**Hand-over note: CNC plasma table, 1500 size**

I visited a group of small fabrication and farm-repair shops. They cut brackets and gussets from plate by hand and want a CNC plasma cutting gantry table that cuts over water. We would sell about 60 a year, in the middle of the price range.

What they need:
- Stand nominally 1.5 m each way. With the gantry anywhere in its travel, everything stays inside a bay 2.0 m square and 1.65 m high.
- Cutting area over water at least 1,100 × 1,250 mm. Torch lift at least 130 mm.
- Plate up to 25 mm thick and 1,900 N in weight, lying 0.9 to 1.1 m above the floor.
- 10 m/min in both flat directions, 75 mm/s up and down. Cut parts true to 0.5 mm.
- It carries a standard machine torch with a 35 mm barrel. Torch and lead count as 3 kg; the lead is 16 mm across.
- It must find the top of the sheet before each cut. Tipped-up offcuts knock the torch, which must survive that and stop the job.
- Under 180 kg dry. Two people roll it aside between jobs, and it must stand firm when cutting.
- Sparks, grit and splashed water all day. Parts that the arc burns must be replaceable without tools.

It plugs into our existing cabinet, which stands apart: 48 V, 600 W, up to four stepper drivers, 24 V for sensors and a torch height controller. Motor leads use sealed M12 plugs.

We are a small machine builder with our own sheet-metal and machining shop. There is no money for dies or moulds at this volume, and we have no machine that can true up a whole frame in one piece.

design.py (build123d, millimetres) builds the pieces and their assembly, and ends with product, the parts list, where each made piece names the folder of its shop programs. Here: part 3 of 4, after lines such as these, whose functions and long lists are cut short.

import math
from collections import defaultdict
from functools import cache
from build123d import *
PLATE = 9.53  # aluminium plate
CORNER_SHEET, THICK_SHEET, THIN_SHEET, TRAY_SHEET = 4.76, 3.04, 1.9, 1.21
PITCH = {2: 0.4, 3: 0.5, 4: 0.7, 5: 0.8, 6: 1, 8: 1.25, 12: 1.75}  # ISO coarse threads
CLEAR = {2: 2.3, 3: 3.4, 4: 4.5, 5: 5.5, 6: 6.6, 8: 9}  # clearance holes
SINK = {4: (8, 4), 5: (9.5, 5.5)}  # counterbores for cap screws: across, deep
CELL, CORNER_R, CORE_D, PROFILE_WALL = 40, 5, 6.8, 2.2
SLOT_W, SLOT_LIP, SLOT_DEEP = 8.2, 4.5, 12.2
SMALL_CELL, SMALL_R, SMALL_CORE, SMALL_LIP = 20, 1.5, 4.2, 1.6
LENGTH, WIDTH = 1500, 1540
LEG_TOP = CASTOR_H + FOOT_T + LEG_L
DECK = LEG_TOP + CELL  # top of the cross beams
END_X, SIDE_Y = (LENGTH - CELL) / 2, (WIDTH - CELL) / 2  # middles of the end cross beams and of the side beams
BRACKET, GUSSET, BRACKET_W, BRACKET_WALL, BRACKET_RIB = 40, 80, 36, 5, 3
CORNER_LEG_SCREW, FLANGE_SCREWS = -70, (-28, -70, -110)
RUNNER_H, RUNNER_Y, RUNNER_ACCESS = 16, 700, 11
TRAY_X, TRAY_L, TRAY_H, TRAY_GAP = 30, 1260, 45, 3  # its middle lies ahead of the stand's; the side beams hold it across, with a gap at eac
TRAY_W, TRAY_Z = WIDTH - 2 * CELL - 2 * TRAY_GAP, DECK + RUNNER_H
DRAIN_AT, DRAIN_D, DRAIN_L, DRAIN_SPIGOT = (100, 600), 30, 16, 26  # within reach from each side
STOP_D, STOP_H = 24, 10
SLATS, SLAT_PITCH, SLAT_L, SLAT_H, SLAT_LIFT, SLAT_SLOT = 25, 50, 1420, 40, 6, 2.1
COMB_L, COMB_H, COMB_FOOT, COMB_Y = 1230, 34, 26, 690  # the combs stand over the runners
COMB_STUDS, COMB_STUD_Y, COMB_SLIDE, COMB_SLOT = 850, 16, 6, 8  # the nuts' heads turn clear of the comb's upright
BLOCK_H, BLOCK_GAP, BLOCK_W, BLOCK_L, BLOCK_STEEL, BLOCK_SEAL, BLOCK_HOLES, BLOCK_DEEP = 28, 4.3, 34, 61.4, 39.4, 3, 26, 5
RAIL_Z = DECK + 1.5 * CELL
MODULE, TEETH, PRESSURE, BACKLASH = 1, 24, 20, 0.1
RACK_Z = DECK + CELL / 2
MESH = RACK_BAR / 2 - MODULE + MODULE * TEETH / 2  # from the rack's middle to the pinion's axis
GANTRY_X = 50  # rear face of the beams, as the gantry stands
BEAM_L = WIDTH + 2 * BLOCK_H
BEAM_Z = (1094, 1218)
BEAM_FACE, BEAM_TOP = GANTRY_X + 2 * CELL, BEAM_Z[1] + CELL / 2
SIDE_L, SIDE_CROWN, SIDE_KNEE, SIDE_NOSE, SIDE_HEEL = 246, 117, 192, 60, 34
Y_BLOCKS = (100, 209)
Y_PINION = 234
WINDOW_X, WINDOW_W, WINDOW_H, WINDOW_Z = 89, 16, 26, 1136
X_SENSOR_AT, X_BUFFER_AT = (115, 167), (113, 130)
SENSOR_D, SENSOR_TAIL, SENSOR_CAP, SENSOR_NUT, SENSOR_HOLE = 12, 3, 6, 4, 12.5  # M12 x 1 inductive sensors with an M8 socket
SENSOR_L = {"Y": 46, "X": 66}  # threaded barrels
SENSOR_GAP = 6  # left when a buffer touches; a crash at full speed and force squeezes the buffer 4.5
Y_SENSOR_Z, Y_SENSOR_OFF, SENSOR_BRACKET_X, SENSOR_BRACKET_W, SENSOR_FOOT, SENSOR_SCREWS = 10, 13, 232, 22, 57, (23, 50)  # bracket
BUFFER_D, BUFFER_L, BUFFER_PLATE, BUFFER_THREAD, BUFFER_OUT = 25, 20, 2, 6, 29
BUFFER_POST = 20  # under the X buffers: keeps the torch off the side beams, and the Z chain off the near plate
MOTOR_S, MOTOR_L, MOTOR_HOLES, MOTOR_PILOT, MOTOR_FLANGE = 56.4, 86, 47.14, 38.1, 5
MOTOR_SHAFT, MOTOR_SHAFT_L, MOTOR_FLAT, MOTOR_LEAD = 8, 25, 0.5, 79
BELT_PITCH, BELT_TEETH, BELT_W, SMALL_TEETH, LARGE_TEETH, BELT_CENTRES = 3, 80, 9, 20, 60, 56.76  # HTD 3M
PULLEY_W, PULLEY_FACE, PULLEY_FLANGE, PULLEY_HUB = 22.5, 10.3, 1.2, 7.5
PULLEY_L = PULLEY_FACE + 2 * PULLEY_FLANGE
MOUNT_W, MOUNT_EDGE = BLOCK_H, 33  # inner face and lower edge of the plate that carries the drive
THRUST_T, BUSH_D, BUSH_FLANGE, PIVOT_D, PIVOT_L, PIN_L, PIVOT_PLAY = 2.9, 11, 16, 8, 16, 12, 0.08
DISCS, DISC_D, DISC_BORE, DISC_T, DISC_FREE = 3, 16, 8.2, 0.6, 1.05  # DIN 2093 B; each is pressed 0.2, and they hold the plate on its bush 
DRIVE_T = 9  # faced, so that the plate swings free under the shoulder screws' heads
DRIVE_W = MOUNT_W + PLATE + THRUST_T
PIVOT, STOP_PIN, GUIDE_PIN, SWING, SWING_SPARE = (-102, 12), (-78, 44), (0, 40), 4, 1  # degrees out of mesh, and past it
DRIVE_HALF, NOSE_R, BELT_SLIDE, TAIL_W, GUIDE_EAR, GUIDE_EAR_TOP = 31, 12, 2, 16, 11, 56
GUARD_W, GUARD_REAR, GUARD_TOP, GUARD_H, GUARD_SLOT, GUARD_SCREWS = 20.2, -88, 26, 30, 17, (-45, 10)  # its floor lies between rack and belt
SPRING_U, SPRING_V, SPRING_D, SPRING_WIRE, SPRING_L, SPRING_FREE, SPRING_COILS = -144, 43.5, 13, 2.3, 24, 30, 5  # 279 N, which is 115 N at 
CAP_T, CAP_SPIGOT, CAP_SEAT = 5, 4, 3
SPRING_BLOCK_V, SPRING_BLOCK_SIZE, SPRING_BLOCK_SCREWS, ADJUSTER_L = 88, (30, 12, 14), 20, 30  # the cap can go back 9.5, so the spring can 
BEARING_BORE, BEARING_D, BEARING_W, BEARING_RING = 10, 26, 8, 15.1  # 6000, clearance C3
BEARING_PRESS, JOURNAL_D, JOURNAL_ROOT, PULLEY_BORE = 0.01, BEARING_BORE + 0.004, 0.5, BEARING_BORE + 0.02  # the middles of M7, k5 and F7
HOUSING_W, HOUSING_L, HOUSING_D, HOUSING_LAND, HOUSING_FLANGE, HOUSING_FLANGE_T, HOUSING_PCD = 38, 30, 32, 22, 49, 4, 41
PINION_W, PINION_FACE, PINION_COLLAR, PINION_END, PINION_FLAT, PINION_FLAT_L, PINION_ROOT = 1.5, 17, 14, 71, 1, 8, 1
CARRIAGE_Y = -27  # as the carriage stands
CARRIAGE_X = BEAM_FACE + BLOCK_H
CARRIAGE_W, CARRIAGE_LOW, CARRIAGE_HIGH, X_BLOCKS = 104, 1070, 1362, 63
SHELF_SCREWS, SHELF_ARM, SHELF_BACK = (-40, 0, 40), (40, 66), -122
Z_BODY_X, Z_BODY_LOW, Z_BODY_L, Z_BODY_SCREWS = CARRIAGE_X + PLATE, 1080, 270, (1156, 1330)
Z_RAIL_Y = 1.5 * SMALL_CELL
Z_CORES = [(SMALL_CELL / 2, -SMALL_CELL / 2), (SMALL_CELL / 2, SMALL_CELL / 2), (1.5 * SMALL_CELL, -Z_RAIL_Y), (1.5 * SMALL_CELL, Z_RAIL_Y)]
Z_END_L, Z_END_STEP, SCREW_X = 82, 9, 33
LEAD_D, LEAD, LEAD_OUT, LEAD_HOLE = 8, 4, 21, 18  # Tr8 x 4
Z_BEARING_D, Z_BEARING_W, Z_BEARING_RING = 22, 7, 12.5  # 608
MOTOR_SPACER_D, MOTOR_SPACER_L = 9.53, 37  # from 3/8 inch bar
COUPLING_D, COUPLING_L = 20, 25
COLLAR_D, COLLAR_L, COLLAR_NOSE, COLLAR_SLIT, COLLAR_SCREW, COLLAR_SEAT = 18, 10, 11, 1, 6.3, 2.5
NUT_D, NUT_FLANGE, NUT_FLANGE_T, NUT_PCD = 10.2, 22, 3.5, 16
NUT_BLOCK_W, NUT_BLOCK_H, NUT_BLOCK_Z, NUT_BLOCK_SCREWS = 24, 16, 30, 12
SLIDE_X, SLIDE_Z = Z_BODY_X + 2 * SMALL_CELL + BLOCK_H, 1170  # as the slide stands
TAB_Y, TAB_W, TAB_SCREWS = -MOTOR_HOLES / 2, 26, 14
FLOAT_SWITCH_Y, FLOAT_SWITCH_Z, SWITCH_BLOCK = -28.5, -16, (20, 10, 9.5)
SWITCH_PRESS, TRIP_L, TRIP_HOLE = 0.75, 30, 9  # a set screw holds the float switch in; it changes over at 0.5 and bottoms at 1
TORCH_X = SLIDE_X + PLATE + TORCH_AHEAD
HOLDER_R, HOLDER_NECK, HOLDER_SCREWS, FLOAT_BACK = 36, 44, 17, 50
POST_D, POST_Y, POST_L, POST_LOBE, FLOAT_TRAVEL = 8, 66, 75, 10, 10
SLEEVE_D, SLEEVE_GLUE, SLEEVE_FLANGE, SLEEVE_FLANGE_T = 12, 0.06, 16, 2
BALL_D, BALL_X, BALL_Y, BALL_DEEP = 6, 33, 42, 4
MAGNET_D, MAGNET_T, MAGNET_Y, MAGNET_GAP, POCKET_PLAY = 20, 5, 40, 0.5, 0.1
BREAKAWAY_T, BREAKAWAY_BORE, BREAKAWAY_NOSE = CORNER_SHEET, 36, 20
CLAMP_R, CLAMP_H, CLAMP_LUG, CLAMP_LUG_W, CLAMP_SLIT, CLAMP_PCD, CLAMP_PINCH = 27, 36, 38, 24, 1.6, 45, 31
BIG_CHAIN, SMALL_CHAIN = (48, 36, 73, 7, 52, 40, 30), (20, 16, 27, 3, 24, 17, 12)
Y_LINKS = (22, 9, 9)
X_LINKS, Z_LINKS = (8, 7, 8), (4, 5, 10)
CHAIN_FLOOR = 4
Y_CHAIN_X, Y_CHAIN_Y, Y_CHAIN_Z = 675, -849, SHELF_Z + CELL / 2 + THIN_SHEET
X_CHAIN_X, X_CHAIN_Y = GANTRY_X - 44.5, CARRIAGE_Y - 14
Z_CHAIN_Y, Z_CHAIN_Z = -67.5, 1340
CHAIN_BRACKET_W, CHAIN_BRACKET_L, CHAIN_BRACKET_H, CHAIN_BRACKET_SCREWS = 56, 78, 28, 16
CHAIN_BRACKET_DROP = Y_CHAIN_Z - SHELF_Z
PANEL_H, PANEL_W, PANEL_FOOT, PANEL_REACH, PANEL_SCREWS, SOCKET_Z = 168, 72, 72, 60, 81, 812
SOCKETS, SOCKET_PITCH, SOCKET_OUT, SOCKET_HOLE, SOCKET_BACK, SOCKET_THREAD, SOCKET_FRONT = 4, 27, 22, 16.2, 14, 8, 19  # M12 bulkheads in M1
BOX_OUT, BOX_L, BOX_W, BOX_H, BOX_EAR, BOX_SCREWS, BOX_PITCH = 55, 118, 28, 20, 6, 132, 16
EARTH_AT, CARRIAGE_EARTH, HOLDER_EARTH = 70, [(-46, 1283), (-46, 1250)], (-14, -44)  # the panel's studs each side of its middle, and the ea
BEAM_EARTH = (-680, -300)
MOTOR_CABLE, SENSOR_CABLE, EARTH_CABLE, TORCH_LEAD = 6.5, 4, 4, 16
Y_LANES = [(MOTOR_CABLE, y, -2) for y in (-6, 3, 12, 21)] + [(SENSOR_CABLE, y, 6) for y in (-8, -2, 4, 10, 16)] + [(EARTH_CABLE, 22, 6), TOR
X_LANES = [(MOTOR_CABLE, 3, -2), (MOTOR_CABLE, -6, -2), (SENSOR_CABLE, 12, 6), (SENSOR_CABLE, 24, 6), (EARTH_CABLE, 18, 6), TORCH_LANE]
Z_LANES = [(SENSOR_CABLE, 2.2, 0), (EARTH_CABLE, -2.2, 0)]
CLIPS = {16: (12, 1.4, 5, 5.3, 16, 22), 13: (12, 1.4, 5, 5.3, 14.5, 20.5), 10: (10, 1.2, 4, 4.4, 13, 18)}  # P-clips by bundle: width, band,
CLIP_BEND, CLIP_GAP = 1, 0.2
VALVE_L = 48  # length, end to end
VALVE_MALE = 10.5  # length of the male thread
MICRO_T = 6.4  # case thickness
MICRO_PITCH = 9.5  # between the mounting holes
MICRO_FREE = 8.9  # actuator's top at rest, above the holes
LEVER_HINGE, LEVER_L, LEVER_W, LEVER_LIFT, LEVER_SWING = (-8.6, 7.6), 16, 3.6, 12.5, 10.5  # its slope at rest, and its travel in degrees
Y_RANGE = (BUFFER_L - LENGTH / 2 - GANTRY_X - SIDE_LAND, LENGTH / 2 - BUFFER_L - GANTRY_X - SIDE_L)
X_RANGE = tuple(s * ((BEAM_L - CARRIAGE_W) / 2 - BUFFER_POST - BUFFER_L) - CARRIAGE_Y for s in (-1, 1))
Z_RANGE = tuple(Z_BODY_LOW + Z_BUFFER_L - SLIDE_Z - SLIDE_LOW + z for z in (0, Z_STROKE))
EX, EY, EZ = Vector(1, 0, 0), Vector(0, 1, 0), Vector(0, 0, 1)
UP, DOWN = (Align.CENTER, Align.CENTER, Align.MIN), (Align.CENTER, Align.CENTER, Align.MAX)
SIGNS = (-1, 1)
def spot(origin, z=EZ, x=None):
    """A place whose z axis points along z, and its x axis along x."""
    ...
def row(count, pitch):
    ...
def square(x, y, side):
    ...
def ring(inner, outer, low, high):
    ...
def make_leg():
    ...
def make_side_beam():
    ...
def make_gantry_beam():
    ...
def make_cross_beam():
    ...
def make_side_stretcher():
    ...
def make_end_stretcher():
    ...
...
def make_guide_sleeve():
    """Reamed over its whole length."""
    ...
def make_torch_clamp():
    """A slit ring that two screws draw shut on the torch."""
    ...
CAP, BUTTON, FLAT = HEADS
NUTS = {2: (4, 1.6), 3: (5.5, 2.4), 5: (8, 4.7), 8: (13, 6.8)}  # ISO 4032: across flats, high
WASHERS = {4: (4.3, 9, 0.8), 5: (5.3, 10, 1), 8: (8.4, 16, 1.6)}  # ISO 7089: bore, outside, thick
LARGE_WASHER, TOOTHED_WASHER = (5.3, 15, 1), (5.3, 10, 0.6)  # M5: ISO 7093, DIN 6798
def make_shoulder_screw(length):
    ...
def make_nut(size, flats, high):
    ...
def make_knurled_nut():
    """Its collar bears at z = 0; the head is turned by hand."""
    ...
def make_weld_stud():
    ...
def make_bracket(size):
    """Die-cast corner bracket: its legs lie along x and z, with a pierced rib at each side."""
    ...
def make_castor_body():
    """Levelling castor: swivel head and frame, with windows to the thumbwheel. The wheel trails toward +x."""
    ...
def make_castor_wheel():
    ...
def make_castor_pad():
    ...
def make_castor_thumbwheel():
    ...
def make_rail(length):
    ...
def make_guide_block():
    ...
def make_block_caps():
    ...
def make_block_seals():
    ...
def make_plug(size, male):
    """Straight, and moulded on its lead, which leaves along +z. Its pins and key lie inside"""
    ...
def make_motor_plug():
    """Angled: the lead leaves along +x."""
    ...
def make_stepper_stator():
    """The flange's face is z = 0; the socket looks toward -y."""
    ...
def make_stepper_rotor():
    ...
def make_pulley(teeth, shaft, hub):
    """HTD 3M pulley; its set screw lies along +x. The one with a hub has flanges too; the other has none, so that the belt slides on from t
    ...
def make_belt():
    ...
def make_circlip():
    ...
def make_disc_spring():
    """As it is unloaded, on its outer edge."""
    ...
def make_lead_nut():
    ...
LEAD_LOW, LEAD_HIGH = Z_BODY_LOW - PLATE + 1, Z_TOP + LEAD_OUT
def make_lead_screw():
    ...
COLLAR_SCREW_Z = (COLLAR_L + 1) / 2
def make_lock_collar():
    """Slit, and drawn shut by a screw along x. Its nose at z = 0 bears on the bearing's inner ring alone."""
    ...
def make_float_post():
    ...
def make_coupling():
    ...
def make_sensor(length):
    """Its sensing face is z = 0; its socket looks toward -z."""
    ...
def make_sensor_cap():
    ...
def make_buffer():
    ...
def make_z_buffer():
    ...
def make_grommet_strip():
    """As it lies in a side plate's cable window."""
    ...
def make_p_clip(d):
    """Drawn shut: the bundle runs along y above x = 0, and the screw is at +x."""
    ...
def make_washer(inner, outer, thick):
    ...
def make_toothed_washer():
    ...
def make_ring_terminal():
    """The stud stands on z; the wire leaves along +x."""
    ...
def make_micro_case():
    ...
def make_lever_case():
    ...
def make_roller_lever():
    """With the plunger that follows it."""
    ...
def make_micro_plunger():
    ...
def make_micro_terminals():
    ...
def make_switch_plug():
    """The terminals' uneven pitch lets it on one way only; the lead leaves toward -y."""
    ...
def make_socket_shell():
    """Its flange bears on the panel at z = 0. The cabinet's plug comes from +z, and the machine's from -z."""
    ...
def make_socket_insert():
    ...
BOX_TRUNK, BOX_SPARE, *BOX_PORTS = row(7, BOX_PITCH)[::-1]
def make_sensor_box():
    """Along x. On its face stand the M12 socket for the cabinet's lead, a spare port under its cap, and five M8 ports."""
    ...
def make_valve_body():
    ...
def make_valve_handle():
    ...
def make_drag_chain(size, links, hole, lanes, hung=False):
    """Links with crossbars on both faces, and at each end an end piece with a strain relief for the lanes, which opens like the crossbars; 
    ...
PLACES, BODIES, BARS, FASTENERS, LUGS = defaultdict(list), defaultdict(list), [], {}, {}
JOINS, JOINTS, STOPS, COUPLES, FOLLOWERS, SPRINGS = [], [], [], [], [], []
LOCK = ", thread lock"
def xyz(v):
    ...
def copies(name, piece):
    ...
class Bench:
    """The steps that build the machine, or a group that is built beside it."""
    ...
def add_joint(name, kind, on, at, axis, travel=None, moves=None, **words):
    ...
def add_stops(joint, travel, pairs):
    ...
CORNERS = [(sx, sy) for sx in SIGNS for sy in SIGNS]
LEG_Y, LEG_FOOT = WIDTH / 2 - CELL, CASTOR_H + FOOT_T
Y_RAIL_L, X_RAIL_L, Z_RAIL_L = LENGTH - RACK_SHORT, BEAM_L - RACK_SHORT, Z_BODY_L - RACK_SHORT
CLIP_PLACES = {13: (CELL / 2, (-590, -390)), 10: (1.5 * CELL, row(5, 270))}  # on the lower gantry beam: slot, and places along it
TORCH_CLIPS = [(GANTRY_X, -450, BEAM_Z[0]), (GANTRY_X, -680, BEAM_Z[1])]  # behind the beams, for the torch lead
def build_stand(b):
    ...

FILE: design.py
def build_sockets(b):
    """On the back of the near front leg; gives the ends of the four motor leads and the five sensor leads."""
    face, slot = END_X - CELL / 2, CELL / 2 - LEG_Y
    on_panel = lambda out, z: Vector(face - out, slot + PANEL_REACH - THIN_SHEET, SOCKET_Z + z)
    panel = b.aside("sockets", -EX, 30)
    panel.put("Socket panel", spot((face, slot + PANEL_REACH, SOCKET_Z), -EX, -EZ))
    seats = [on_panel(SOCKET_OUT, z) for z in row(SOCKETS, SOCKET_PITCH)]
    for at in seats:
        panel.step([panel.copy(f"Motor socket {part}", spot(at, EY)) for part in ("shell", "insert")], -EY, 25)
    panel.put_all("Socket nut", [spot(at + EY * THIN_SHEET, EY) for at in seats], EY, 25)
    panel.earth_stud("star to tray", on_panel(SOCKET_OUT, EARTH_AT) + EY * THIN_SHEET, EY, EZ)
    panel.earth_stud("star to gantry", on_panel(SOCKET_OUT, -EARTH_AT), -EY, -EZ)
    panel.put("Sensor box", spot(on_panel(BOX_OUT, 0), -EY, -EZ), -EY, 20)
    ears = [on_panel(BOX_OUT, z) for z in row(2, BOX_SCREWS)]
    panel.screws(BUTTON, 5, 14, [p - EY * BOX_EAR for p in ears], -EY, lock=True)
    panel.put_all("Nut M5", [spot(p + EY * THIN_SHEET, EY) for p in ears], EY, 15)
    b.slot_screws(BUTTON, 6, 12, [(face, slot, SOCKET_Z + z) for z in row(2, PANEL_SCREWS)], -EX, THIN_SHEET, earthed=True)
    return [b.plug("Panel plug", 12, at - EY * SOCKET_BACK, -EY) for at in seats] + [b.plug("Box plug", 8, on_panel(BOX_OUT, -x) - EY * BOX_H, -EY) for x in BOX_PORTS]


def build_runners(b):
    for y in row(3, RUNNER_Y):
        place = spot((0, y, DECK + RUNNER_H / 2), EX, EZ)
        if y:
            b.profile("Runner", place, (RUNNER_H, CELL, LENGTH), EZ, 30)
        else:
            b.put("Runner", place, EZ, 30)
        b.slot_screws(BUTTON, 6, 14, [(x, y, DECK) for x in CROSS_X], EZ, RUNNER_H - SLOT_DEEP)
    stops = [(TRAY_X + sx * (TRAY_L + STOP_D + 1) / 2, sy * RUNNER_Y, TRAY_Z) for sx, sy in CORNERS]
    b.put_all("Tray stop", [spot(p) for p in stops], EZ, 20)
    b.slot_screws(BUTTON, 6, 20, stops, EZ, STOP_H)


def build_bed(b):
    tray, floor = b.aside("tray", EZ, 150), TRAY_Z + TRAY_SHEET
    turns = [Location((TRAY_X, 0, TRAY_Z), a) for a in (0, 180)]
    walls = [turn * spot((TRAY_HALF, 0, 0), EX, EY) for turn in turns]
    heels = [y - THIN_SHEET / 2 for y in row(3, COMB_Y)]
    feet = [Vector(TRAY_X + x, y + COMB_STUD_Y, floor) for x in row(2, COMB_STUDS)[::-1] for y in heels]
    halves = [tray.put("Tray half", turn, -EX, 20) for turn in turns]
    ends = [tray.put("Tray end", wall, Plane(wall).z_dir, 20) for wall in walls]
    sockets = tray.put_all("Drain socket", [turn * Pos(DRAIN_AT) for turn in turns], -EZ, 20)
    studs = tray.put_all("Weld stud", [spot(p) for p in feet], EZ, 20)
    JOINS.extend([*pair, "weld"] for pair in [halves, *zip(ends, halves), *zip(sockets, halves), *[(halves[k // len(heels)], s) for k, s in enumerate(studs)]])  # all but the studs watertight
    for k, turn in enumerate(turns, 1):
        place, joint = turn * spot((*DRAIN_AT, VALVE_MALE - DRAIN_L - VALVE_L / 2), EX, -EZ), f"drain {k}"
        valve = tray.step([tray.copy("Valve body", place), tray.copy("Valve handle", place * Rot(Z=-90), joint)], -EZ, 20)  # shut
        add_joint(joint, "hinge", "frame", place.position, Plane(place).z_dir, (0, 90), holds_by=valve)
    tray.earth_stud("tray", (walls[0] * Pos(*TRAY_STUD_HOLES[5], THIN_SHEET)).position, EX, -EY)
    work = (walls[1] * Pos(TRAY_STUD_HOLES[8])).position  # the plasma source's work lead goes between this stud's nuts
    tray.screws(BUTTON, 8, 25, [work], EX, lock=True)
    for k in range(2):
        tray.put("Nut M8", spot(work - EX * (THIN_SHEET + k * NUTS[8][1]), -EX), -EX, 25)
    pinch = (SLAT_SLOT - THIN_SHEET) / 2
    combs = tray.put_all("Slat comb", [spot((TRAY_X + s * pinch, y, floor)) for s, y in zip((-1, 1, -1), heels)], EZ)
    tray.put_all("Knurled nut", [spot(p + EZ * THIN_SHEET) for p in feet], EZ, 15)
    slats = b.put_all("Slat", [spot((TRAY_X + x - THIN_SHEET / 2, 0, floor + SLAT_LIFT + SLAT_H / 2), EX, EY) for x in row(SLATS, SLAT_PITCH)], EZ)
    JOINS.extend([h, f"Runner-{k}", "rests"] for h in halves for k in (1, 2, 3))
    JOINS.extend([s, c, "rests"] for s in slats for c in combs)
    return slats, halves


def build_y_guides(b):
    racks = []
    for s in SIGNS:
        b.rail("Y rail", (0, s * WIDTH / 2, RAIL_Z), EX, s * EY, Y_RAIL_L)
        racks.append(b.rack("Y rack", (0, s * WIDTH / 2, RACK_Z), EX, -EZ, s * EY, Y_RAIL_L, GANTRY_X + Y_PINION))
        for x in Y_BLOCKS:
            b.block((GANTRY_X + x, s * WIDTH / 2, RAIL_Z), EX, s * EY, LENGTH / 2, "gantry")
    for sx, sy in CORNERS:
        on = lambda points: [(sx * LENGTH / 2, sy * (WIDTH / 2 - y), LEG_TOP + z) for y, z in points]
        out, t = sx * EX, CORNER_SHEET
        b.put(f"{'Front' if sx > 0 else 'Rear'} corner {'far' if sy > 0 else 'near'}", spot((sx * (LENGTH / 2 + t), sy * WIDTH / 2, LEG_TOP), -out, -sx * EY), out)
        b.screws(BUTTON, 8, 20, [out * t + Vector(p) for p in on(CORNER_END_SCREWS)], out)
        b.slot_screws(BUTTON, 8, 16, on(CORNER_SLOT_SCREWS), out, t)
        b.slot_screws(BUTTON, 8, 16, [(sx * END_X, sy * WIDTH / 2, LEG_TOP + z) for z in FLANGE_SCREWS], sy * EY, t)
        b.put("Buffer", spot(on([CORNER_BUFFER])[0], -out), sy * EY, 30)
        b.screws(BUTTON, BUFFER_THREAD, 10, [out * t + Vector(on([CORNER_BUFFER])[0])], out, lock=True)
    return racks


def on_side(s, points, lift=0):
    """Points of a side plate, on its outer face."""
    return [Vector(GANTRY_X + x, s * (BEAM_L / 2 + PLATE + lift), RAIL_Z + z) for x, z in points]


def build_gantry(b):
    """Gives the X rack, and the leads of the near and far Y sensors and of the X sensor."""
    corners = lambda s, z, up: [Vector(GANTRY_X + CELL + x, s * BEAM_L / 2, z + up * CELL / 2) for x in row(2, CELL)]
    beams, tails = list(zip(BEAM_Z, (1, -1))), []

    def side_plate(s, hand):
        b.put(f"Side plate {hand}", spot((GANTRY_X, s * BEAM_L / 2, RAIL_Z), s * EY, -s * EX), s * EY, 30)
        b.screws(CAP, 4, 10, on_side(s, [p for x in Y_BLOCKS for p in square(x, 0, BLOCK_HOLES)], -SINK[4][1]), s * EY)

    def beam_end(s, z, up):
        b.screws(BUTTON, 8, 25, on_side(s, [p for p in BEAM_SCREWS if p[1] == z - RAIL_Z]), s * EY)
        b.screws(BUTTON, 8, 14, [c + Vector(0, -s * BRACKET_WALL, up * CELL / 2) for c in corners(s, z, up)], -s * EY, deep=2 * BRACKET)

    side_plate(-1, "left")
    for z, up in beams:
        beam = b.profile("Gantry beam", spot((GANTRY_X + CELL, 0, z), EY, EZ), (CELL, 2 * CELL, BEAM_L), EZ, 200)
        beam.rail("X rail", (BEAM_FACE, 0, z), EY, EX, X_RAIL_L)
        for y in row(2, X_BLOCKS):
            beam.block((BEAM_FACE, CARRIAGE_Y + y, z), EY, EX, BEAM_L / 2 + 100, "carriage")
        for s in SIGNS:
            for corner in corners(s, z, up):
                beam.bracket(corner, -s * EY, up * EZ, both=False)
        beam_end(-1, z, up)
    side_plate(1, "right")  # the far side beam is tightened once the gantry has run its length, and so takes its gauge from the beams
    for z, up in beams:
        beam_end(1, z, up)
    rack = b.rack("X rack", (GANTRY_X + 1.5 * CELL, 0, BEAM_TOP), EY, -EX, EZ, X_RAIL_L, CARRIAGE_Y)
    for s in SIGNS:
        seat = on_side(s, [X_BUFFER_AT], -PLATE)[0]
        b.put("Buffer post", spot(seat, -s * EY), -s * EY, 30)
        b.put("Buffer", spot(seat - s * EY * BUFFER_POST, -s * EY), -s * EY, 30)
        b.screws(BUTTON, BUFFER_THREAD, 35, [seat + s * EY * PLATE], s * EY)
        b.put("Grommet strip", spot(on_side(s, [(WINDOW_X, WINDOW_Z - RAIL_Z)], -PLATE)[0], s * EY), in_place="wound")  # pushed on round the window's edge
        heel = on_side(s, [(SENSOR_BRACKET_X, Y_SENSOR_Z)])[0]
        b.put("Sensor bracket", spot(heel, s * EY, -s * EZ), s * EY, 20)
        b.screws(CAP, 4, 10, on_side(s, SENSOR_BRACKET_HOLES, THIN_SHEET), s * EY)
        ahead = SIDE_L + BUFFER_L - SENSOR_GAP - SENSOR_BRACKET_X
        tails.append(b.sensor("Y", heel + Vector(ahead, s * (Y_SENSOR_OFF + THIN_SHEET), 0), EX, (ahead, ahead + THIN_SHEET), EZ))
    rows = [(d, [(GANTRY_X + slot, y, BEAM_Z[0] + CELL / 2) for y in along], EZ, EX) for d, (slot, along) in CLIP_PLACES.items()]
    for d, points, out, side in rows + [(TORCH_LEAD, TORCH_CLIPS, -EX, EZ)]:
        _, band, screw, _, reach, _ = CLIPS[d]
        seats, legs = [Vector(p) for p in points], 2 * band + CLIP_GAP
        b.put_all(f"P-clip {d}", [spot(p - side * reach, out, side) for p in seats], out, 20)
        b.put_all(f"Washer M{screw}", [spot(p + out * legs, out) for p in seats], out, 20)
        b.slot_screws(BUTTON, screw, 12, seats, out, legs + WASHERS[screw][2])
    b.earth_screw("gantry", (GANTRY_X + 1.5 * CELL, BEAM_EARTH[0], BEAM_Z[0] + CELL / 2), EZ, -EY, slot=True)
    b.earth_screw("gantry to carriage", (GANTRY_X, BEAM_EARTH[1], BEAM_Z[0]), -EX, EY, slot=True)
    ahead = BUFFER_POST + BUFFER_L - SENSOR_GAP
    tails.append(b.sensor("X", on_side(-1, [X_SENSOR_AT], -PLATE - ahead)[0], EY, (ahead, ahead + PLATE), EZ))
    add_joint("Y", "slide", "frame", (GANTRY_X + Y_BLOCKS[0], -WIDTH / 2, RAIL_Z), EX, Y_RANGE, "gantry")
    add_stops("Y", Y_RANGE, [["Side plate left-1", f"Buffer-{k}"] for k in (1, 3)])
    return rack, tails

def build_drive(b, name, origin, u, v, w, joint, way, rack, lead):
    """Motor, belt and pinion on a sprung plate; way is that of the joint that it drives. Gives the end of the motor's lead, which leaves toward lead."""
    at = lambda p, h: Vector(origin) + u * p[0] + v * p[1] + w * h
    place = lambda p, h: spot(at(p, h), w, u)
    swing, pinion, rotor = f"{name} mesh", f"{name} pinion", f"{name} rotor"
    axis, face, seat = u.cross(v), DRIVE_W + DRIVE_T, MOUNT_W + PLATE
    shaft_at, motor_at = (0, 0), (-BELT_CENTRES, 0)
    b.put_all("Thrust washer", [place(p, seat) for p in (STOP_PIN, GUIDE_PIN)], w, 20)
    unit = b.aside(f"{name} drive", w, 70, swing)
    plate = unit.put("Drive plate", spot(at(shaft_at, DRIVE_W if axis.dot(w) > 0 else face), axis, u))
    JOINS.append([unit.put("Pivot bush", place(PIVOT, seat), -w, 20), plate, "press"])
    housing = unit.put("Bearing housing", place(shaft_at, HOUSING_W), w, 30)
    unit.screws(CAP, 4, 12, [at(p, face + HOUSING_FLANGE_T) for p in HOUSING_HOLES], w)
    rings = [unit.bearing(6000, place(shaft_at, HOUSING_W), -w, housing, pinion)]
    unit.put("Bearing spacer", place(shaft_at, HOUSING_W + BEARING_W), w, 30, pinion)
    rings.append(unit.bearing(6000, place(shaft_at, HOUSING_W + HOUSING_L - BEARING_W), w, housing, pinion))
    spindle = unit.aside(f"{name} spindle", -w, 40, pinion)
    shaft = spindle.put("Pinion shaft", place(shaft_at, 0))
    large = spindle.put("Large pulley", place(shaft_at, PULLEY_W), w)
    spindle.set_screws(4, 10, [spot(at((JOURNAL_D / 2 - PINION_FLAT + 10, 0), PULLEY_W + PULLEY_L / 2), u)], u, 40)
    spindle.put("Pulley spacer", place(shaft_at, PULLEY_W + PULLEY_L), w, 40)
    unit.put("Circlip", place(shaft_at, HOUSING_W + HOUSING_L), w, 10, pinion)
    JOINS.extend([[r, shaft, "press"] for r in rings])
    motor, flat = unit.aside(f"{name} motor", w, 40), v.cross(w)
    motor.motor(stator := spot(at(motor_at, face), -w, flat), rotor)
    small = motor.put("Small pulley", spot(at(motor_at, PULLEY_W), w, flat), -w, 30, rotor)
    motor.set_screws(4, 4, [spot(at(motor_at, PULLEY_W + PULLEY_L + PULLEY_HUB / 2) + flat * (MOTOR_SHAFT / 2 - MOTOR_FLAT + 4), flat)], flat, 15, rotor)
    unit.screws(CAP, 5, 20, [at(p, face + MOTOR_FLANGE) for p in MOTOR_SCREWS], w)
    unit.put_all("Nut M5", [spot(at(p, DRIVE_W), -w, v) for p in MOTOR_SCREWS], -w, 15)
    belt = unit.put("Timing belt", place(shaft_at, PULLEY_W + PULLEY_L / 2), in_place="wound")  # with the motor slid in, it is hooked over the small pulley and pushed sideways onto the large one
    unit.put("Belt guard" if axis.dot(w) > 0 else "Belt guard far", spot(at(shaft_at, GUARD_W), w, v.cross(w)), -v, 70)
    unit.screws(BUTTON, 4, 8, [at((s, -DRIVE_HALF - TRAY_SHEET), DRIVE_W + DRIVE_T / 2) for s in GUARD_SCREWS], -v)
    on_spring = lambda h: at((SPRING_U, h), seat + SPRING_HEIGHT)
    unit.screws(CAP, 4, 8, [on_spring(SPRING_V)], v)
    b.put("Washer M8", place(PIVOT, face), w, 20)
    low = face + WASHERS[8][2]
    for k, h in enumerate(row(DISCS, (seat + PIVOT_L - low) / DISCS)):  # face to face
        out = -w if k % 2 else w
        b.put("Disc spring", spot(at(PIVOT, (low + seat + PIVOT_L) / 2 + h) - out * DISC_FREE / 2, out, u), w, 20)
    b.put(f"Shoulder screw 8x{PIVOT_L}{LOCK}", place(PIVOT, seat), w, 35)
    pin, _ = b.put_all(f"Shoulder screw 8x{PIN_L}{LOCK}", [place(p, seat) for p in (STOP_PIN, GUIDE_PIN)], w, 30)
    top = SPRING_V + SPRING_L
    spring = b.put("Mesh spring", spot(on_spring(SPRING_V), v), w, 30)
    b.put("Spring cap", spot(on_spring(top), v), v, 6)
    b.put("Spring block", place((SPRING_U, SPRING_BLOCK_V), seat), w, 30)
    b.screws(CAP, 4, 20, [at(p, seat + SPRING_BLOCK_SIZE[2]) for p in SPRING_BLOCK_HOLES], w)
    b.set_screws(6, ADJUSTER_L, [spot(on_spring(top + CAP_T - CAP_SEAT + ADJUSTER_L), v)], v, ADJUSTER_L, lock=False)
    b.put("Thin nut M6", spot(on_spring(SPRING_BLOCK_V + SPRING_BLOCK_SIZE[1] / 2), v, u), v, 15)
    add_joint(swing, "hinge", b.body, at(PIVOT, DRIVE_W), -axis, (0, SWING))
    add_joint(pinion, "hinge", swing, at(shaft_at, HOUSING_W), axis)
    add_joint(rotor, "hinge", swing, at(motor_at, face), axis)
    add_stops(swing, (0, SWING), [[shaft, rack], [plate, pin]])
    SPRINGS.append({"copy": spring, "from": [swing, xyz(on_spring(SPRING_V))], "to": [b.body, xyz(on_spring(top))]})
    COUPLES.append({"follows": pinion, "drive": joint, "ratio": u.dot(way) * 360 / (math.pi * MODULE * TEETH), "between": [shaft, rack]})
    COUPLES.append({"follows": rotor, "drive": pinion, "between": [small, large], "belt": belt})
    return unit.motor_plug(stator, lead)


def ahead(x, points):
    """Points (y, z) of the carriage, at the depth x."""
    return [Vector(x, CARRIAGE_Y + y, z) for y, z in points]


LEAD_X, Z_MOTOR_Z = Z_BODY_X + SCREW_X, Z_TOP + PLATE + MOTOR_SPACER_L


def build_carriage(b):
    """Gives the leads of the Z motor and of the home switch."""
    plate = b.put("Carriage plate", spot((CARRIAGE_X, CARRIAGE_Y, CARRIAGE_LOW), EX), EX, 30)
    b.screws(CAP, 4, 10, ahead(Z_BODY_X - SINK[4][1], [p for y in row(2, X_BLOCKS) for z in BEAM_Z for p in square(y, z, BLOCK_HOLES)]), EX)
    b.put("Drive shelf", spot((X_PINION_X, CARRIAGE_Y, BEAM_TOP + MOUNT_W), EZ, -EY), -EX, 30)
    b.screws(CAP, 4, 16, ahead(Z_BODY_X - SINK[4][1], [(y, SHELF_MIDDLE) for y in SHELF_SCREWS]), EX)
    b.put("Z chain tab", spot((CARRIAGE_X - THICK_SHEET, CARRIAGE_Y, Z_CHAIN_SCREW_Z), EX), -EX, 20)
    b.screws(BUTTON, 4, 12, ahead(CARRIAGE_X - THICK_SHEET, Z_TAB_HOLES), -EX)
    b.earth_screw("carriage", ahead(CARRIAGE_X, CARRIAGE_EARTH)[0], -EX, -EY)
    b.earth_screw("carriage to holder", ahead(Z_BODY_X, CARRIAGE_EARTH)[1], EX, -EY)
    middle, lead = Z_BODY_LOW + Z_BODY_L / 2, lambda z: Vector(LEAD_X, CARRIAGE_Y, z)
    body = b.profile("Z body", spot((Z_BODY_X, CARRIAGE_Y, middle)), (4 * SMALL_CELL, 4 * SMALL_CELL, Z_BODY_L), EX)
    b.slot_screws(BUTTON, 5, 14, ahead(Z_BODY_X, [(s * Z_RAIL_Y, z) for s in SIGNS for z in Z_BODY_SCREWS]), -EX, PLATE, 6)
    for rail in ahead(Z_BODY_X + 2 * SMALL_CELL, [(s * Z_RAIL_Y, middle) for s in SIGNS]):
        body.rail("Z rail", rail, EZ, EX, Z_RAIL_L, 6)
        body.block((rail.X, rail.Y, SLIDE_Z), EZ, EX, Z_BODY_L, "lifter")

    def end_plate(piece, z, out):
        end = body.aside(piece.lower(), out, 40)
        name = end.put(piece, spot((Z_BODY_X, CARRIAGE_Y, z + out.Z * PLATE), -out, EX))
        end.bearing(608, spot(lead(z), out), -out, name, "lead screw")  # the screw slides through it, and a collar bears on its inner ring
        buffer = end.put("Z buffer", spot((Z_BODY_X + Z_BUFFER_X, CARRIAGE_Y, z), -out), -out, 20)
        body.screws(BUTTON, 5, 20, [(Z_BODY_X + x, CARRIAGE_Y + y, z + out.Z * PLATE) for x, y in Z_CORES], out)
        return buffer

    bottom = end_plate("Z bottom plate", Z_BODY_LOW, -EZ)
    spindle, nut_top = body.aside("lead screw", EZ, Z_BODY_L, "lifter"), SLIDE_Z + NUT_BLOCK_Z + NUT_BLOCK_H / 2
    screw, nut = spindle.step([spindle.copy("Lead screw", spot(lead(LEAD_LOW)), "lead screw"), spindle.copy("Lead nut", spot(lead(nut_top)))])
    spindle.put("Nut block", spot(lead(nut_top - NUT_BLOCK_H)), -EZ, 150)
    spindle.screws(CAP, 3, 10, [lead(nut_top + NUT_FLANGE_T) + Vector(p) for p in NUT_HOLES], EZ)
    for z, way in ((Z_BODY_LOW, EZ), (Z_TOP, -EZ)):
        collar = spindle.put("Lock collar", place := spot(lead(z), way, EX), -way, 40, "lead screw")
        spindle.screws(CAP, 3, 8, [(place * Pos(COLLAR_SEAT, COLLAR_SCREW, COLLAR_SCREW_Z)).position], EX, "lead screw")
        JOINS.append([collar, screw, "clamp"])
    top = end_plate("Z top plate", Z_TOP, EZ)
    low = Z_TOP + PLATE + 1
    body.put("Coupling", spot(lead(low), EZ, EY), EZ, 20, "lead screw")
    posts = [Vector(*p, Z_TOP + PLATE) for p in square(LEAD_X, CARRIAGE_Y, MOTOR_HOLES)]
    body.put_all("Motor spacer", [spot(p) for p in posts], EZ, 20)
    body.motor(stator := spot(lead(Z_MOTOR_Z), -EZ, EY), "lead screw", EZ)
    body.screws(CAP, 5, 50, [p + EZ * (MOTOR_SPACER_L + MOTOR_FLANGE) for p in posts], EZ)
    grips = ((low + 4.5, LEAD_D / 2), (low + COUPLING_L - 4.5, MOTOR_SHAFT / 2 - MOTOR_FLAT))
    body.set_screws(4, 6, [spot(lead(z) + EY * (r + 6), EY) for z, r in grips], EY, 15, "lead screw")
    body.put("Switch tab", spot((SLIDE_X, CARRIAGE_Y + TAB_Y, Z_TOP + PLATE / 2), EX), EX, 20)
    body.screws(BUTTON, 4, 8, ahead(SLIDE_X + THIN_SHEET, [(TAB_Y + y, Z_TOP + PLATE / 2) for y in row(2, TAB_SCREWS)]), EX)
    place = spot((SLIDE_X + THIN_SHEET, CARRIAGE_Y + HOME_Y, HOME_Z), EX, -EZ)
    home = body.switch(place, ("Roller switch", "Roller terminals"), lever := body.copy("Roller lever", place, "home lever"), EX, 10)
    body.put_all("Nut M2", [spot(p, -EX, EZ) for p in ahead(SLIDE_X, [(HOME_Y, HOME_Z + z) for z in row(2, MICRO_PITCH)])], -EX, 5)
    add_joint("home lever", "hinge", "carriage", (place * Pos(*LEVER_HINGE, MICRO_T / 2)).position, -EX, (0, LEVER_SWING))
    FOLLOWERS.append({"joint": "home lever", "between": [lever, "Slide plate-1"], "toward": -1})
    add_joint("X", "slide", "gantry", (BEAM_FACE, CARRIAGE_Y, BEAM_Z[0]), EY, X_RANGE, "carriage")
    add_joint("Z", "slide", "carriage", lead(SLIDE_Z), EZ, Z_RANGE, "lifter")
    add_joint("lead screw", "hinge", "carriage", lead(Z_TOP), EZ)
    add_stops("X", X_RANGE, [[plate, f"Buffer-{k}"] for k in (5, 6)])
    add_stops("Z", Z_RANGE, [["Slide plate-1", stop] for stop in (bottom, top)])
    COUPLES.append({"follows": "lead screw", "drive": "Z", "ratio": -360 / LEAD, "between": [screw, nut], "unit": True})
    return body.motor_plug(stator, -EZ), home


def build_holder(b):
    """Gives the float switch's lead."""
    front, torch = SLIDE_X + PLATE, lambda p, z: Vector(TORCH_X + p[0], CARRIAGE_Y + p[1], SLIDE_Z + z)
    slide = b.aside("slide", EX, 30)
    slide.put("Slide plate", spot((SLIDE_X, CARRIAGE_Y, SLIDE_Z), EX))
    shelf = slide.put("Torch shelf", spot(torch((0, 0), -PLATE / 2)), EX, 20)
    JOINS.extend([post, shelf, "press"] for post in slide.put_all("Float post", [spot(torch(p, -PLATE / 2)) for p in POSTS], EZ, 20))
    slide.earth_screw("holder", torch(HOLDER_EARTH, -PLATE / 2), -EZ, -EY)
    slide.screws(CAP, 5, 16, ahead(SLIDE_X + SINK[5][1], [(s * HOLDER_SCREWS, SLIDE_Z) for s in SIGNS]), -EX)
    b.screws(CAP, 4, 10, ahead(front - SINK[4][1], [p for s in SIGNS for p in square(s * Z_RAIL_Y, SLIDE_Z, BLOCK_HOLES)]), EX)
    b.screws(CAP, 4, 16, ahead(front - SINK[4][1], [(y, SLIDE_Z + NUT_BLOCK_Z) for y in row(2, NUT_BLOCK_SCREWS)]), EX)
    b.put("Z chain", spot((SLIDE_X - SMALL_CHAIN[1] - chain_height(SMALL_CHAIN, Z_LINKS), CARRIAGE_Y + Z_CHAIN_Y, Z_CHAIN_Z), EY, EZ), -EY, body="carriage")
    for x, z, way, grip, length, body in ((CARRIAGE_X, Z_CHAIN_SCREW_Z, -EX, THICK_SHEET, 12, "carriage"), (SLIDE_X, SLIDE_Z + SLIDE_CHAIN_Z, EX, PLATE, 20, "lifter")):
        holes = ahead(x, [(Z_CHAIN_Y + y, z) for y in row(2, SMALL_CHAIN[6])])
        b.screws(BUTTON, 3, length, [p + way * grip for p in holes], way, body)
        b.put_all("Nut M3", [spot(p - way * CHAIN_FLOOR, -way, EZ) for p in holes], -way, 20, body)
    seat, head = PLATE / 2, POST_L - PLATE / 2
    top = seat + SLEEVE_FLANGE_T + PLATE
    under, foot = top + MAGNET_GAP, top + MAGNET_GAP + BREAKAWAY_T
    sleeves = b.put_all("Guide sleeve", [spot(torch(p, seat)) for p in POSTS], EZ, POST_L, "float")
    riser = b.aside("float", EZ, POST_L, "float")
    plate = riser.put("Float plate", spot(torch((0, 0), top - PLATE)))
    magnets = riser.put_all("Magnet", [spot(torch(p, top - MAGNET_T)) for p in MAGNETS], EZ, 20)
    balls = riser.put_all("Seat ball", [spot(torch(p, top - BALL_DEEP + BALL_D / 2)) for p in BALLS], EZ, 20)
    JOINS.extend([piece, plate, "glue"] for piece in sleeves + magnets + balls)  # retaining compound; it sets with the sleeves on their posts, so that both run true
    springs = b.put_all("Float spring", [spot(torch(p, top)) for p in POSTS], EZ)
    washers = b.put_all("Large washer M5", [spot(torch(p, head)) for p in POSTS], EZ, 20)
    b.screws(CAP, 5, 10, [torch(p, head + LARGE_WASHER[2]) for p in POSTS], EZ)
    mount = b.aside("breakaway", EZ, 80, "float")
    keeper = mount.put("Breakaway plate", spot(torch((0, 0), under)))
    mount.put("Torch clamp", spot(torch((0, 0), foot + CLAMP_H), -EZ, EX), EZ, 20)
    mount.screws(BUTTON, 4, 12, [torch(p, under) for p in CLAMP_HOLES], -EZ)
    mount.screws(CAP, 5, 20, [torch((CLAMP_PINCH, -CLAMP_LUG_W / 2), foot + z) for z in PINCH_Z], -EY, lock=False)
    trip, = mount.set_screws(4, TRIP_L, [spot(torch(TRIP, FLOAT_SWITCH_Z + MICRO_FREE - SWITCH_PRESS + TRIP_L))], EZ, 35)
    JOINS.extend([keeper, magnet, "magnet"] for magnet in magnets)
    SPRINGS.extend({"copy": s, "from": ["float", xyz(torch(p, top))], "to": ["lifter", xyz(torch(p, head))]} for s, p in zip(springs, POSTS))
    add_joint("float", "slide", "lifter", torch(POSTS[0], seat), EZ, (0, FLOAT_TRAVEL))
    add_stops("float", (0, FLOAT_TRAVEL), [[sleeves[0], stop] for stop in (shelf, washers[0])])
    at = Vector(front, CARRIAGE_Y + FLOAT_SWITCH_Y, SLIDE_Z + FLOAT_SWITCH_Z)
    b.put("Switch block", spot(at, EX), -EZ, 20)
    place = spot(at + EX * (SWITCH_BLOCK[2] + MICRO_T), -EX, -EY)
    plunger = b.copy("Switch plunger", Pos(0, 0, -SWITCH_PRESS) * place, "float plunger")
    add_joint("float plunger", "slide", "lifter", torch(TRIP, FLOAT_SWITCH_Z + MICRO_FREE), -EZ, (-SWITCH_PRESS, 1 - SWITCH_PRESS))
    FOLLOWERS.append({"joint": "float plunger", "between": [plunger, trip], "toward": -1})
    return b.switch(place, ("Microswitch", "Switch terminals"), plunger, -EZ, 20)


def build_chains(b):
    t, screws = THICK_SHEET, row(2, BIG_CHAIN[6])
    ends = [Vector(Y_CHAIN_X + BIG_CHAIN[5], CHAIN_BRACKET_FACES[0], Y_CHAIN_Z), Vector(Y_CHAIN_END, CHAIN_BRACKET_FACES[1], Y_CHAIN_TOP)]
    wall = [[end + Vector(x, 0, -CHAIN_BRACKET_DROP) for x in row(3, CHAIN_BRACKET_SCREWS)] for end in ends]
    for end, body in zip(ends, ("frame", "gantry")):
        b.put("Chain bracket", spot(end, -EZ, EX), -EY, 20, body)
    b.slot_screws(BUTTON, 5, 12, wall[0], -EY, t, lock=True)
    b.screws(BUTTON, 5, 12, [p - EY * t for p in wall[1]], -EY, "gantry")
    b.put("Y chain", spot((Y_CHAIN_X, Y_CHAIN_Y, Y_CHAIN_Z), EY, -EX), -EY, 100)
    for end, body in zip(ends, ("frame", "gantry")):
        b.screws(BUTTON, 5, 14, [(end.X, Y_CHAIN_Y + y, end.Z + CHAIN_FLOOR) for y in screws], EZ, body, lock=True)
        b.put_all("Nut M5", [spot((end.X, Y_CHAIN_Y + y, end.Z - t), -EZ) for y in screws], -EZ, 15, body)
    b.body, t, y = "gantry", THIN_SHEET, X_CHAIN_Y - BIG_CHAIN[5]
    b.put("X chain tray", spot((GANTRY_X, X_TRAY_MIDDLE, X_CHAIN_Z - t), EZ, EY), -EX, 20)
    b.slot_screws(BUTTON, 6, 12, [(GANTRY_X, X_TRAY_MIDDLE + s, BEAM_Z[0]) for s in X_TRAY_HOLES], -EX, t)
    b.put("X chain", spot((X_CHAIN_X, X_CHAIN_Y, X_CHAIN_Z), EX, EY), -EX, 100)
    b.screws(BUTTON, 5, 12, [(X_CHAIN_X + x, y, X_CHAIN_Z - t) for x in screws], -EZ)
    b.put_all("Nut M5", [spot((X_CHAIN_X + x, y, X_CHAIN_Z + CHAIN_FLOOR)) for x in screws], EZ, 15)
    b.screws(BUTTON, 5, 12, [(X_CHAIN_X + x, y, X_CHAIN_TOP + CHAIN_FLOOR) for x in screws], EZ, "carriage")


# Harness


def cable(d, corners, finish="black rubber"):
    """corners: (body, point), and a radius where a bend is wider than the least."""
    points = [Vector(c[1]) for c in corners]
    ways = [(q - p).normalized() for p, q in zip(points, points[1:])]
    through = [(corners[0][0], points[0], ways[0])]
    for (body, _, *radius), p, before, after in zip(corners[1:], points[1:], ways, ways[1:]):
        reach = (radius[0] if radius else 3.3 * d) * math.tan(math.radians(before.get_angle(after)) / 2)
        through += [(body, q, way) for q, way in ((p - before * reach, before), (p + after * reach, after)) if (q - through[-1][1]).length > 1]
    through.append((corners[-1][0], points[-1], ways[-1]))
    return {"d": d, "finish": finish, "through": [[body, xyz(p), xyz(way)] for body, p, way in through]}


def chain_bend(name, size, links, bodies, lane):
    """The two corners of a cable's way round a chain's bend."""
    _, across, lift = lane
    radius = chain_height(size, links) / 2 - lift
    x, y = (links[0] - 0.5) * size[0] + radius, size[1] / 2 + lift
    return [(body, (PLACES[name][0] * Pos(x, y + rise, across)).position, radius) for body, rise in zip(bodies, (0, 2 * radius))]


def build_harness(starts, motors, sensors):
    """starts: the plugs on the panel; motors: those of Y near, Y far, X and Z; sensors: those of Y near, Y far and X, and of the Z home and float switches."""
    on = lambda body, *points: [(body, p) for p in points]
    window, inside, cables = GANTRY_X + WINDOW_X, WIDTH / 2 - CELL, []

    def y_chain(lane, *start):
        """From the panel over the shelf and through the Y chain; gives the way so far, and the lane's y and z where it comes out."""
        _, across, lift = lane
        y, z = Y_CHAIN_Y + across, Y_CHAIN_Z + BIG_CHAIN[1] / 2 + lift
        way = on("frame", *start, start[-1] - EY * 26, (Y_CHAIN_X + 11 - across, -WIDTH / 2 + 8, z), (Y_CHAIN_X + 88 - across / 2, y, z))
        return way + chain_bend("Y chain", BIG_CHAIN, Y_LINKS, ("frame", "gantry"), lane), y, Y_CHAIN_TOP + BIG_CHAIN[1] / 2 - lift

    def through_window(way, y, z, x, rung):
        return way + on("gantry", (x, y, z), (x, y, WINDOW_Z + rung), (x, -inside, WINDOW_Z + rung))

    def onto_beam(way, clip, place):
        """To its place in a row of clips on the lower beam."""
        track = (GANTRY_X + CLIP_PLACES[clip][0] - CLIPS[clip][4] + place[0], BEAM_Z[0] + CELL / 2 + CLIPS[clip][1] + clip / 2 + place[1])
        return way + on("gantry", (track[0], 100 - inside, track[1])), track

    def x_chain(way, track, lane, leave=-320):
        """Gives the way as far as its turn toward the carriage, and the y and z of that turn; the nearest lane turns first."""
        _, across, lift = lane
        x, low, high = X_CHAIN_X + across, X_CHAIN_Z + BIG_CHAIN[1] / 2 + lift, X_CHAIN_TOP + BIG_CHAIN[1] / 2 - lift
        y = X_CHAIN_Y - BIG_CHAIN[4] - 34 + across
        way = way + on("gantry", (track[0], X_CHAIN_Y + leave, track[1]), (x, X_CHAIN_Y - 190, track[1]), (x, X_CHAIN_Y - 90, low))
        return way + chain_bend("X chain", BIG_CHAIN, X_LINKS, ("gantry", "carriage"), lane) + on("carriage", (x, y, high)), y, high

    def z_chain(lane):
        """Up into the Z chain, and out below the slide's ear."""
        y = CARRIAGE_Y + Z_CHAIN_Y + lane[1]
        return chain_bend("Z chain", SMALL_CHAIN, Z_LINKS, ("carriage", "lifter"), lane) + on("lifter", (SLIDE_X - SMALL_CHAIN[1] / 2, y, SLIDE_Z + 12)), y

    def far_side(way, track, x, rung):
        return way + on("gantry", (track[0], inside - 100, track[1]), (x, inside, WINDOW_Z + rung), (x, BEAM_L / 2 + 35, WINDOW_Z + rung))

    d, x, over_shelf = MOTOR_CABLE, window - 3.5, X_CHAIN_TOP + 27
    way, y, z = y_chain(Y_LANES[0], starts[0])
    cables.append(cable(d, way + on("gantry", (GANTRY_X + 45, y, z), (GANTRY_X + 85, y - 20, z), motors[0] - EX * 26, motors[0])))
    way, track = onto_beam(through_window(*y_chain(Y_LANES[1], starts[1]), x, 7.5), 10, (-1.7, 0))
    cables.append(cable(d, far_side(way, track, x, 0) + on("gantry", motors[1] - EX * 45, motors[1])))
    for k, (rung, across) in enumerate(((0, d / 2), (-7.5, -d / 2))):
        way, y, z = x_chain(*onto_beam(through_window(*y_chain(Y_LANES[2 + k], starts[2 + k]), x, rung), 13, (across, 0)), X_LANES[k])
        lead = motors[2 + k]
        cables.append(cable(d, way + on("carriage", (lead.X, y, over_shelf), (lead.X, lead.Y, over_shelf), lead)))
    d, x, rungs = SENSOR_CABLE, window + 4, row(4, 5.4)
    way, y, z = y_chain(Y_LANES[4], starts[4])
    cables.append(cable(d, way + on("gantry", (window + 10, y, z), sensors[0] - EX * 22, sensors[0])))
    way, y, z = y_chain(Y_LANES[5], starts[5])
    cables.append(cable(d, way + on("gantry", (sensors[2].X, y, z), sensors[2] - EY * 20, sensors[2])))
    way, track = onto_beam(through_window(*y_chain(Y_LANES[6], starts[6]), x, rungs[3]), 10, (3, 0))
    cables.append(cable(d, far_side(way, track, x, 0) + on("gantry", sensors[1] - EX * 22, sensors[1])))
    way, y, z = x_chain(*onto_beam(through_window(*y_chain(Y_LANES[7], starts[7]), x, rungs[2]), 13, (0, 4.4)), X_LANES[2])
    end, over = sensors[3], CARRIAGE_HIGH + 6
    side = end.Y - 14
    cables.append(cable(d, way + on("carriage", (CARRIAGE_X - 38, y, z), (CARRIAGE_X - 38, side, over), (end.X, side, over), (end.X, side, end.Z), end)))
    way, y, z = x_chain(*onto_beam(through_window(*y_chain(Y_LANES[8], starts[8]), x, rungs[1]), 13, (0, -4.4)), X_LANES[3])
    (chain, lane), end, rise = z_chain(Z_LANES[0]), sensors[4], CARRIAGE_X + SMALL_CHAIN[1] / 2
    way += on("carriage", (CARRIAGE_X - 25, y, z + 5), (rise, lane, z + 5)) + chain
    cables.append(cable(d, way + on("lifter", (end.X, lane, SLIDE_Z - 14), (end.X, lane, end.Z - 15), end - EZ * 15, end)))

    earth = lambda way: cables.append(cable(EARTH_CABLE, way, "green plastic"))
    start, end = LUGS["star to tray"], LUGS["tray"]
    earth(on("frame", start, start + EZ * 18, end - EY * 24, end))
    start, end = LUGS["star to gantry"], LUGS["gantry"]
    way = through_window(*y_chain(Y_LANES[9], start, start - EZ * 18), x, rungs[0])
    earth(way + on("gantry", end - EY * 12, end))
    start, end = LUGS["gantry to carriage"], LUGS["carriage"]
    way, y, z = x_chain(on("gantry", start), (start.X, start.Z), X_LANES[4], start.Y + 20 - X_CHAIN_Y)
    earth(way + on("carriage", (end.X, y, end.Z), end))
    (chain, lane), start, end = z_chain(Z_LANES[1]), LUGS["carriage to holder"], LUGS["holder"]
    way = on("carriage", start, start - EY * 15, (rise, lane, Z_CHAIN_Z - 40)) + chain
    earth(way + on("lifter", (SLIDE_X + 6, end.Y - 15, end.Z), end - EY * 15, end))
    return cables


def build():
    """Gives the order of assembly, the cables, and what the load lies on."""
    b = Bench("frame")
    build_stand(b)
    plugs = build_sockets(b)
    build_runners(b)
    bed = build_bed(b)
    racks = build_y_guides(b)
    b.body = "gantry"
    x_rack, sensors = build_gantry(b)
    motors = [build_drive(b, name, (GANTRY_X + Y_PINION, s * WIDTH / 2, RACK_Z - MESH), EX, EZ, s * EY, "Y", EX, rack, -EX) for name, s, rack in zip(("near", "far"), SIGNS, racks)]
    b.body = "carriage"
    z_lead, home = build_carriage(b)
    b.body = "lifter"
    sensors += [home, build_holder(b)]
    b.body = "carriage"
    motors += [build_drive(b, "cross", (X_PINION_X, CARRIAGE_Y, BEAM_TOP), -EY, EX, EZ, "X", EY, x_rack, -EZ), z_lead]
    b.body = "frame"
    build_chains(b)
    return b.steps, build_harness(plugs, motors, sensors), bed


def made(name, material, finish):
    return {"folder": name.lower().replace(" ", "_"), "material": material, "finish": finish}


def bought(name, material, finish, grams, *threads, **words):
    return {"bought": name, "material": material, "finish": finish, "grams": grams, **({"threads": list(threads)} if threads else {}), **words}


def thread(d, start, end, male=False, pitch=None):
    return {"male": male, "d": d, "pitch": pitch or PITCH[d], "from": xyz(start), "to": xyz(end)}


def side_thread(inner, outer, z):
    """For an M4 set screw along x."""
    return thread(4, (outer, 0, z), (inner, 0, z))


if __name__ == "__main__":
    order, cables, (slats, tray) = build()
    assembly = Compound(children=[
        *copies("Side beam", make_side_beam()),  # Side beam
        *copies("Cross beam", make_cross_beam()),  # Cross beam
        *copies("Corner bracket", make_bracket(BRACKET)),  # Corner bracket
        *copies("Leg", make_leg()),  # Leg
        *copies("Foot plate", make_foot_plate()),  # Foot plate
        *copies("Castor body", make_castor_body()),  # Castor body
        *copies("Castor wheel", make_castor_wheel()),  # Castor wheel
        *copies("Castor pad", make_castor_pad()),  # Castor pad
        *copies("Castor thumbwheel", make_castor_thumbwheel()),  # Castor thumbwheel
        *copies("Gusset", make_bracket(GUSSET)),  # Gusset
        *copies("Side stretcher", make_side_stretcher()),  # Side stretcher
        *copies("End stretcher", make_end_stretcher()),  # End stretcher
        *copies("Knee brace", make_knee_brace()),  # Knee brace
        *copies("Chain shelf", make_chain_shelf()),  # Chain shelf
        *copies("Y chain tray", make_y_chain_tray()),  # Y chain tray
        *copies("Name plate", make_name_plate()),  # Name plate
        *copies("Socket panel", make_socket_panel()),  # Socket panel
        *copies("Motor socket shell", make_socket_shell()),  # Motor socket shell
        *copies("Motor socket insert", make_socket_insert()),  # Motor socket insert
        *copies("Sensor box", make_sensor_box()),  # Sensor box
        *copies("Panel plug", make_plug(12, True)),  # Panel plug
        *copies("Box plug", make_plug(8, True)),  # Box plug
        *copies("Toothed washer", make_toothed_washer()),  # Toothed washer
        *copies("Ring terminal", make_ring_terminal()),  # Ring terminal
        *copies("Socket nut", make_nut(16, 18, 2)),  # Socket nut
        *copies("Nut M5", make_nut(5, *NUTS[5])),  # Nut M5
        *copies("Nut M8", make_nut(8, *NUTS[8])),  # Nut M8
        *copies("Runner", make_runner()),  # Runner
        *copies("Tray stop", make_tray_stop()),  # Tray stop
        *copies("Tray half", make_tray_half()),  # Tray half
        *copies("Tray end", make_tray_end()),  # Tray end
        *copies("Drain socket", make_drain_socket()),  # Drain socket
        *copies("Slat comb", make_slat_comb()),  # Slat comb
        *copies("Weld stud", make_weld_stud()),  # Weld stud
        *copies("Knurled nut", make_knurled_nut()),  # Knurled nut
        *copies("Valve body", make_valve_body()),  # Valve body
        *copies("Valve handle", make_valve_handle()),  # Valve handle
        *copies("Slat", make_slat()),  # Slat
        *copies("Y rail", make_rail(Y_RAIL_L)),  # Y rail
        *copies("Y rack", make_y_rack()),  # Y rack
        *copies("Guide block", make_guide_block()),  # Guide block
        *copies("Block caps", make_block_caps()),  # Block caps
        *copies("Block seals", make_block_seals()),  # Block seals
        *copies("Rear corner near", make_rear_corner_near()),  # Rear corner near
        *copies("Buffer", make_buffer()),  # Buffer
        *copies("Rear corner far", make_rear_corner_far()),  # Rear corner far
        *copies("Front corner near", make_front_corner_near()),  # Front corner near
        *copies("Front corner far", make_front_corner_far()),  # Front corner far
        *copies("Side plate left", make_side_plate_left()),  # Side plate left
        *copies("Side plate right", make_side_plate_right()),  # Side plate right
        *copies("Gantry beam", make_gantry_beam()),  # Gantry beam
        *copies("X rail", make_rail(X_RAIL_L)),  # X rail
        *copies("X rack", make_x_rack()),  # X rack
        *copies("Buffer post", make_buffer_post()),  # Buffer post
        *copies("Grommet strip", make_grommet_strip()),  # Grommet strip
        *copies("Sensor bracket", make_sensor_bracket()),  # Sensor bracket
        *copies("Sensor nut", make_nut(SENSOR_D, 17, SENSOR_NUT)),  # Sensor nut
        *copies("Y proximity sensor", make_sensor(SENSOR_L["Y"])),  # Y proximity sensor
        *copies("Y sensor cap", make_sensor_cap()),  # Y sensor cap
        *copies("Sensor plug", make_plug(8, False)),  # Sensor plug
        *copies("P-clip 16", make_p_clip(16)),  # P-clip 16
        *copies("P-clip 13", make_p_clip(13)),  # P-clip 13
        *copies("Washer M5", make_washer(*WASHERS[5])),  # Washer M5
        *copies("P-clip 10", make_p_clip(10)),  # P-clip 10
        *copies("Washer M4", make_washer(*WASHERS[4])),  # Washer M4
        *copies("X proximity sensor", make_sensor(SENSOR_L["X"])),  # X proximity sensor
        *copies("X sensor cap", make_sensor_cap()),  # X sensor cap
        *copies("Thrust washer", make_thrust_washer()),  # Thrust washer

        *copies("Drive plate", make_drive_plate()),  # Drive plate
        *copies("Pivot bush", make_pivot_bush()),  # Pivot bush
        *copies("Bearing housing", make_bearing_housing()),  # Bearing housing
        *copies("Bearing 6000 outer", ring(BEARING_RING + 0.1, BEARING_D, 0, BEARING_W)),  # Bearing 6000 outer
        *copies("Bearing 6000 inner", ring(BEARING_BORE, BEARING_RING, 0, BEARING_W)),  # Bearing 6000 inner
        *copies("Bearing spacer", make_bearing_spacer()),  # Bearing spacer
        *copies("Pinion shaft", make_pinion_shaft()),  # Pinion shaft
        *copies("Large pulley", make_pulley(LARGE_TEETH, PULLEY_BORE, 0)),  # Large pulley
        *copies("Pulley spacer", make_pulley_spacer()),  # Pulley spacer
        *copies("Circlip", make_circlip()),  # Circlip
        *copies("Stepper stator", make_stepper_stator()),  # Stepper stator
        *copies("Stepper rotor", make_stepper_rotor()),  # Stepper rotor
        *copies("Motor plug", make_motor_plug()),  # Motor plug
        *copies("Small pulley", make_pulley(SMALL_TEETH, MOTOR_SHAFT, PULLEY_HUB)),  # Small pulley
        *copies("Timing belt", make_belt()),  # Timing belt
        *copies("Belt guard", make_belt_guard()),  # Belt guard
        *copies("Belt guard far", make_belt_guard_far()),  # Belt guard far
        *copies("Washer M8", make_washer(*WASHERS[8])),  # Washer M8
        *copies("Disc spring", make_disc_spring()),  # Disc spring
        *copies("Shoulder screw 8x12, thread lock", make_shoulder_screw(PIN_L)),  # Shoulder screw 8x12, thread lock
        *copies("Shoulder screw 8x16, thread lock", make_shoulder_screw(PIVOT_L)),  # Shoulder screw 8x16, thread lock
        *copies("Mesh spring", make_mesh_spring()),  # Mesh spring
        *copies("Spring cap", make_spring_cap()),  # Spring cap
        *copies("Spring block", make_spring_block()),  # Spring block
        *copies("Thin nut M6", make_nut(6, 10, 3)),  # Thin nut M6
        *copies("Carriage plate", make_carriage_plate()),  # Carriage plate
        *copies("Drive shelf", make_drive_shelf()),  # Drive shelf
        *copies("Z chain tab", make_z_chain_tab()),  # Z chain tab
        *copies("Z body", make_z_body()),  # Z body
        *copies("Z rail", make_rail(Z_RAIL_L)),  # Z rail
        *copies("Z bottom plate", make_z_bottom_plate()),  # Z bottom plate
        *copies("Bearing 608 outer", ring(Z_BEARING_RING + 0.1, Z_BEARING_D, 0, Z_BEARING_W)),  # Bearing 608 outer
        *copies("Bearing 608 inner", ring(LEAD_D, Z_BEARING_RING, 0, Z_BEARING_W)),  # Bearing 608 inner
        *copies("Z buffer", make_z_buffer()),  # Z buffer
        *copies("Lead screw", make_lead_screw()),  # Lead screw
        *copies("Lead nut", make_lead_nut()),  # Lead nut
        *copies("Nut block", make_nut_block()),  # Nut block
        *copies("Lock collar", make_lock_collar()),  # Lock collar
        *copies("Z top plate", make_z_top_plate()),  # Z top plate
        *copies("Coupling", make_coupling()),  # Coupling
        *copies("Motor spacer", make_motor_spacer()),  # Motor spacer
        *copies("Switch tab", make_switch_tab()),  # Switch tab
        *copies("Roller switch", make_lever_case()),  # Roller switch
        *copies("Roller terminals", make_micro_terminals()),  # Roller terminals
        *copies("Roller lever", make_roller_lever()),  # Roller lever
        *copies("Switch block", make_switch_block()),  # Switch block
        *copies("Switch plunger", make_micro_plunger()),  # Switch plunger
        *copies("Microswitch", make_micro_case()),  # Microswitch
        *copies("Switch terminals", make_micro_terminals()),  # Switch terminals
        *copies("Switch plug", make_switch_plug()),  # Switch plug
        *copies("Nut M2", make_nut(2, *NUTS[2])),  # Nut M2
        *copies("Slide plate", make_slide_plate()),  # Slide plate
        *copies("Torch shelf", make_torch_shelf()),  # Torch shelf
        *copies("Z chain", make_drag_chain(SMALL_CHAIN, Z_LINKS, CLEAR[3], Z_LANES, hung=True)),  # Z chain
        *copies("Nut M3", make_nut(3, *NUTS[3])),  # Nut M3
        *copies("Float post", make_float_post()),  # Float post
        *copies("Float plate", make_float_plate()),  # Float plate
        *copies("Guide sleeve", make_guide_sleeve()),  # Guide sleeve
        *copies("Magnet", Cylinder(MAGNET_D / 2, MAGNET_T, align=UP)),  # Magnet
        *copies("Seat ball", Sphere(BALL_D / 2)),  # Seat ball
        *copies("Breakaway plate", make_breakaway_plate()),  # Breakaway plate
        *copies("Torch clamp", make_torch_clamp()),  # Torch clamp
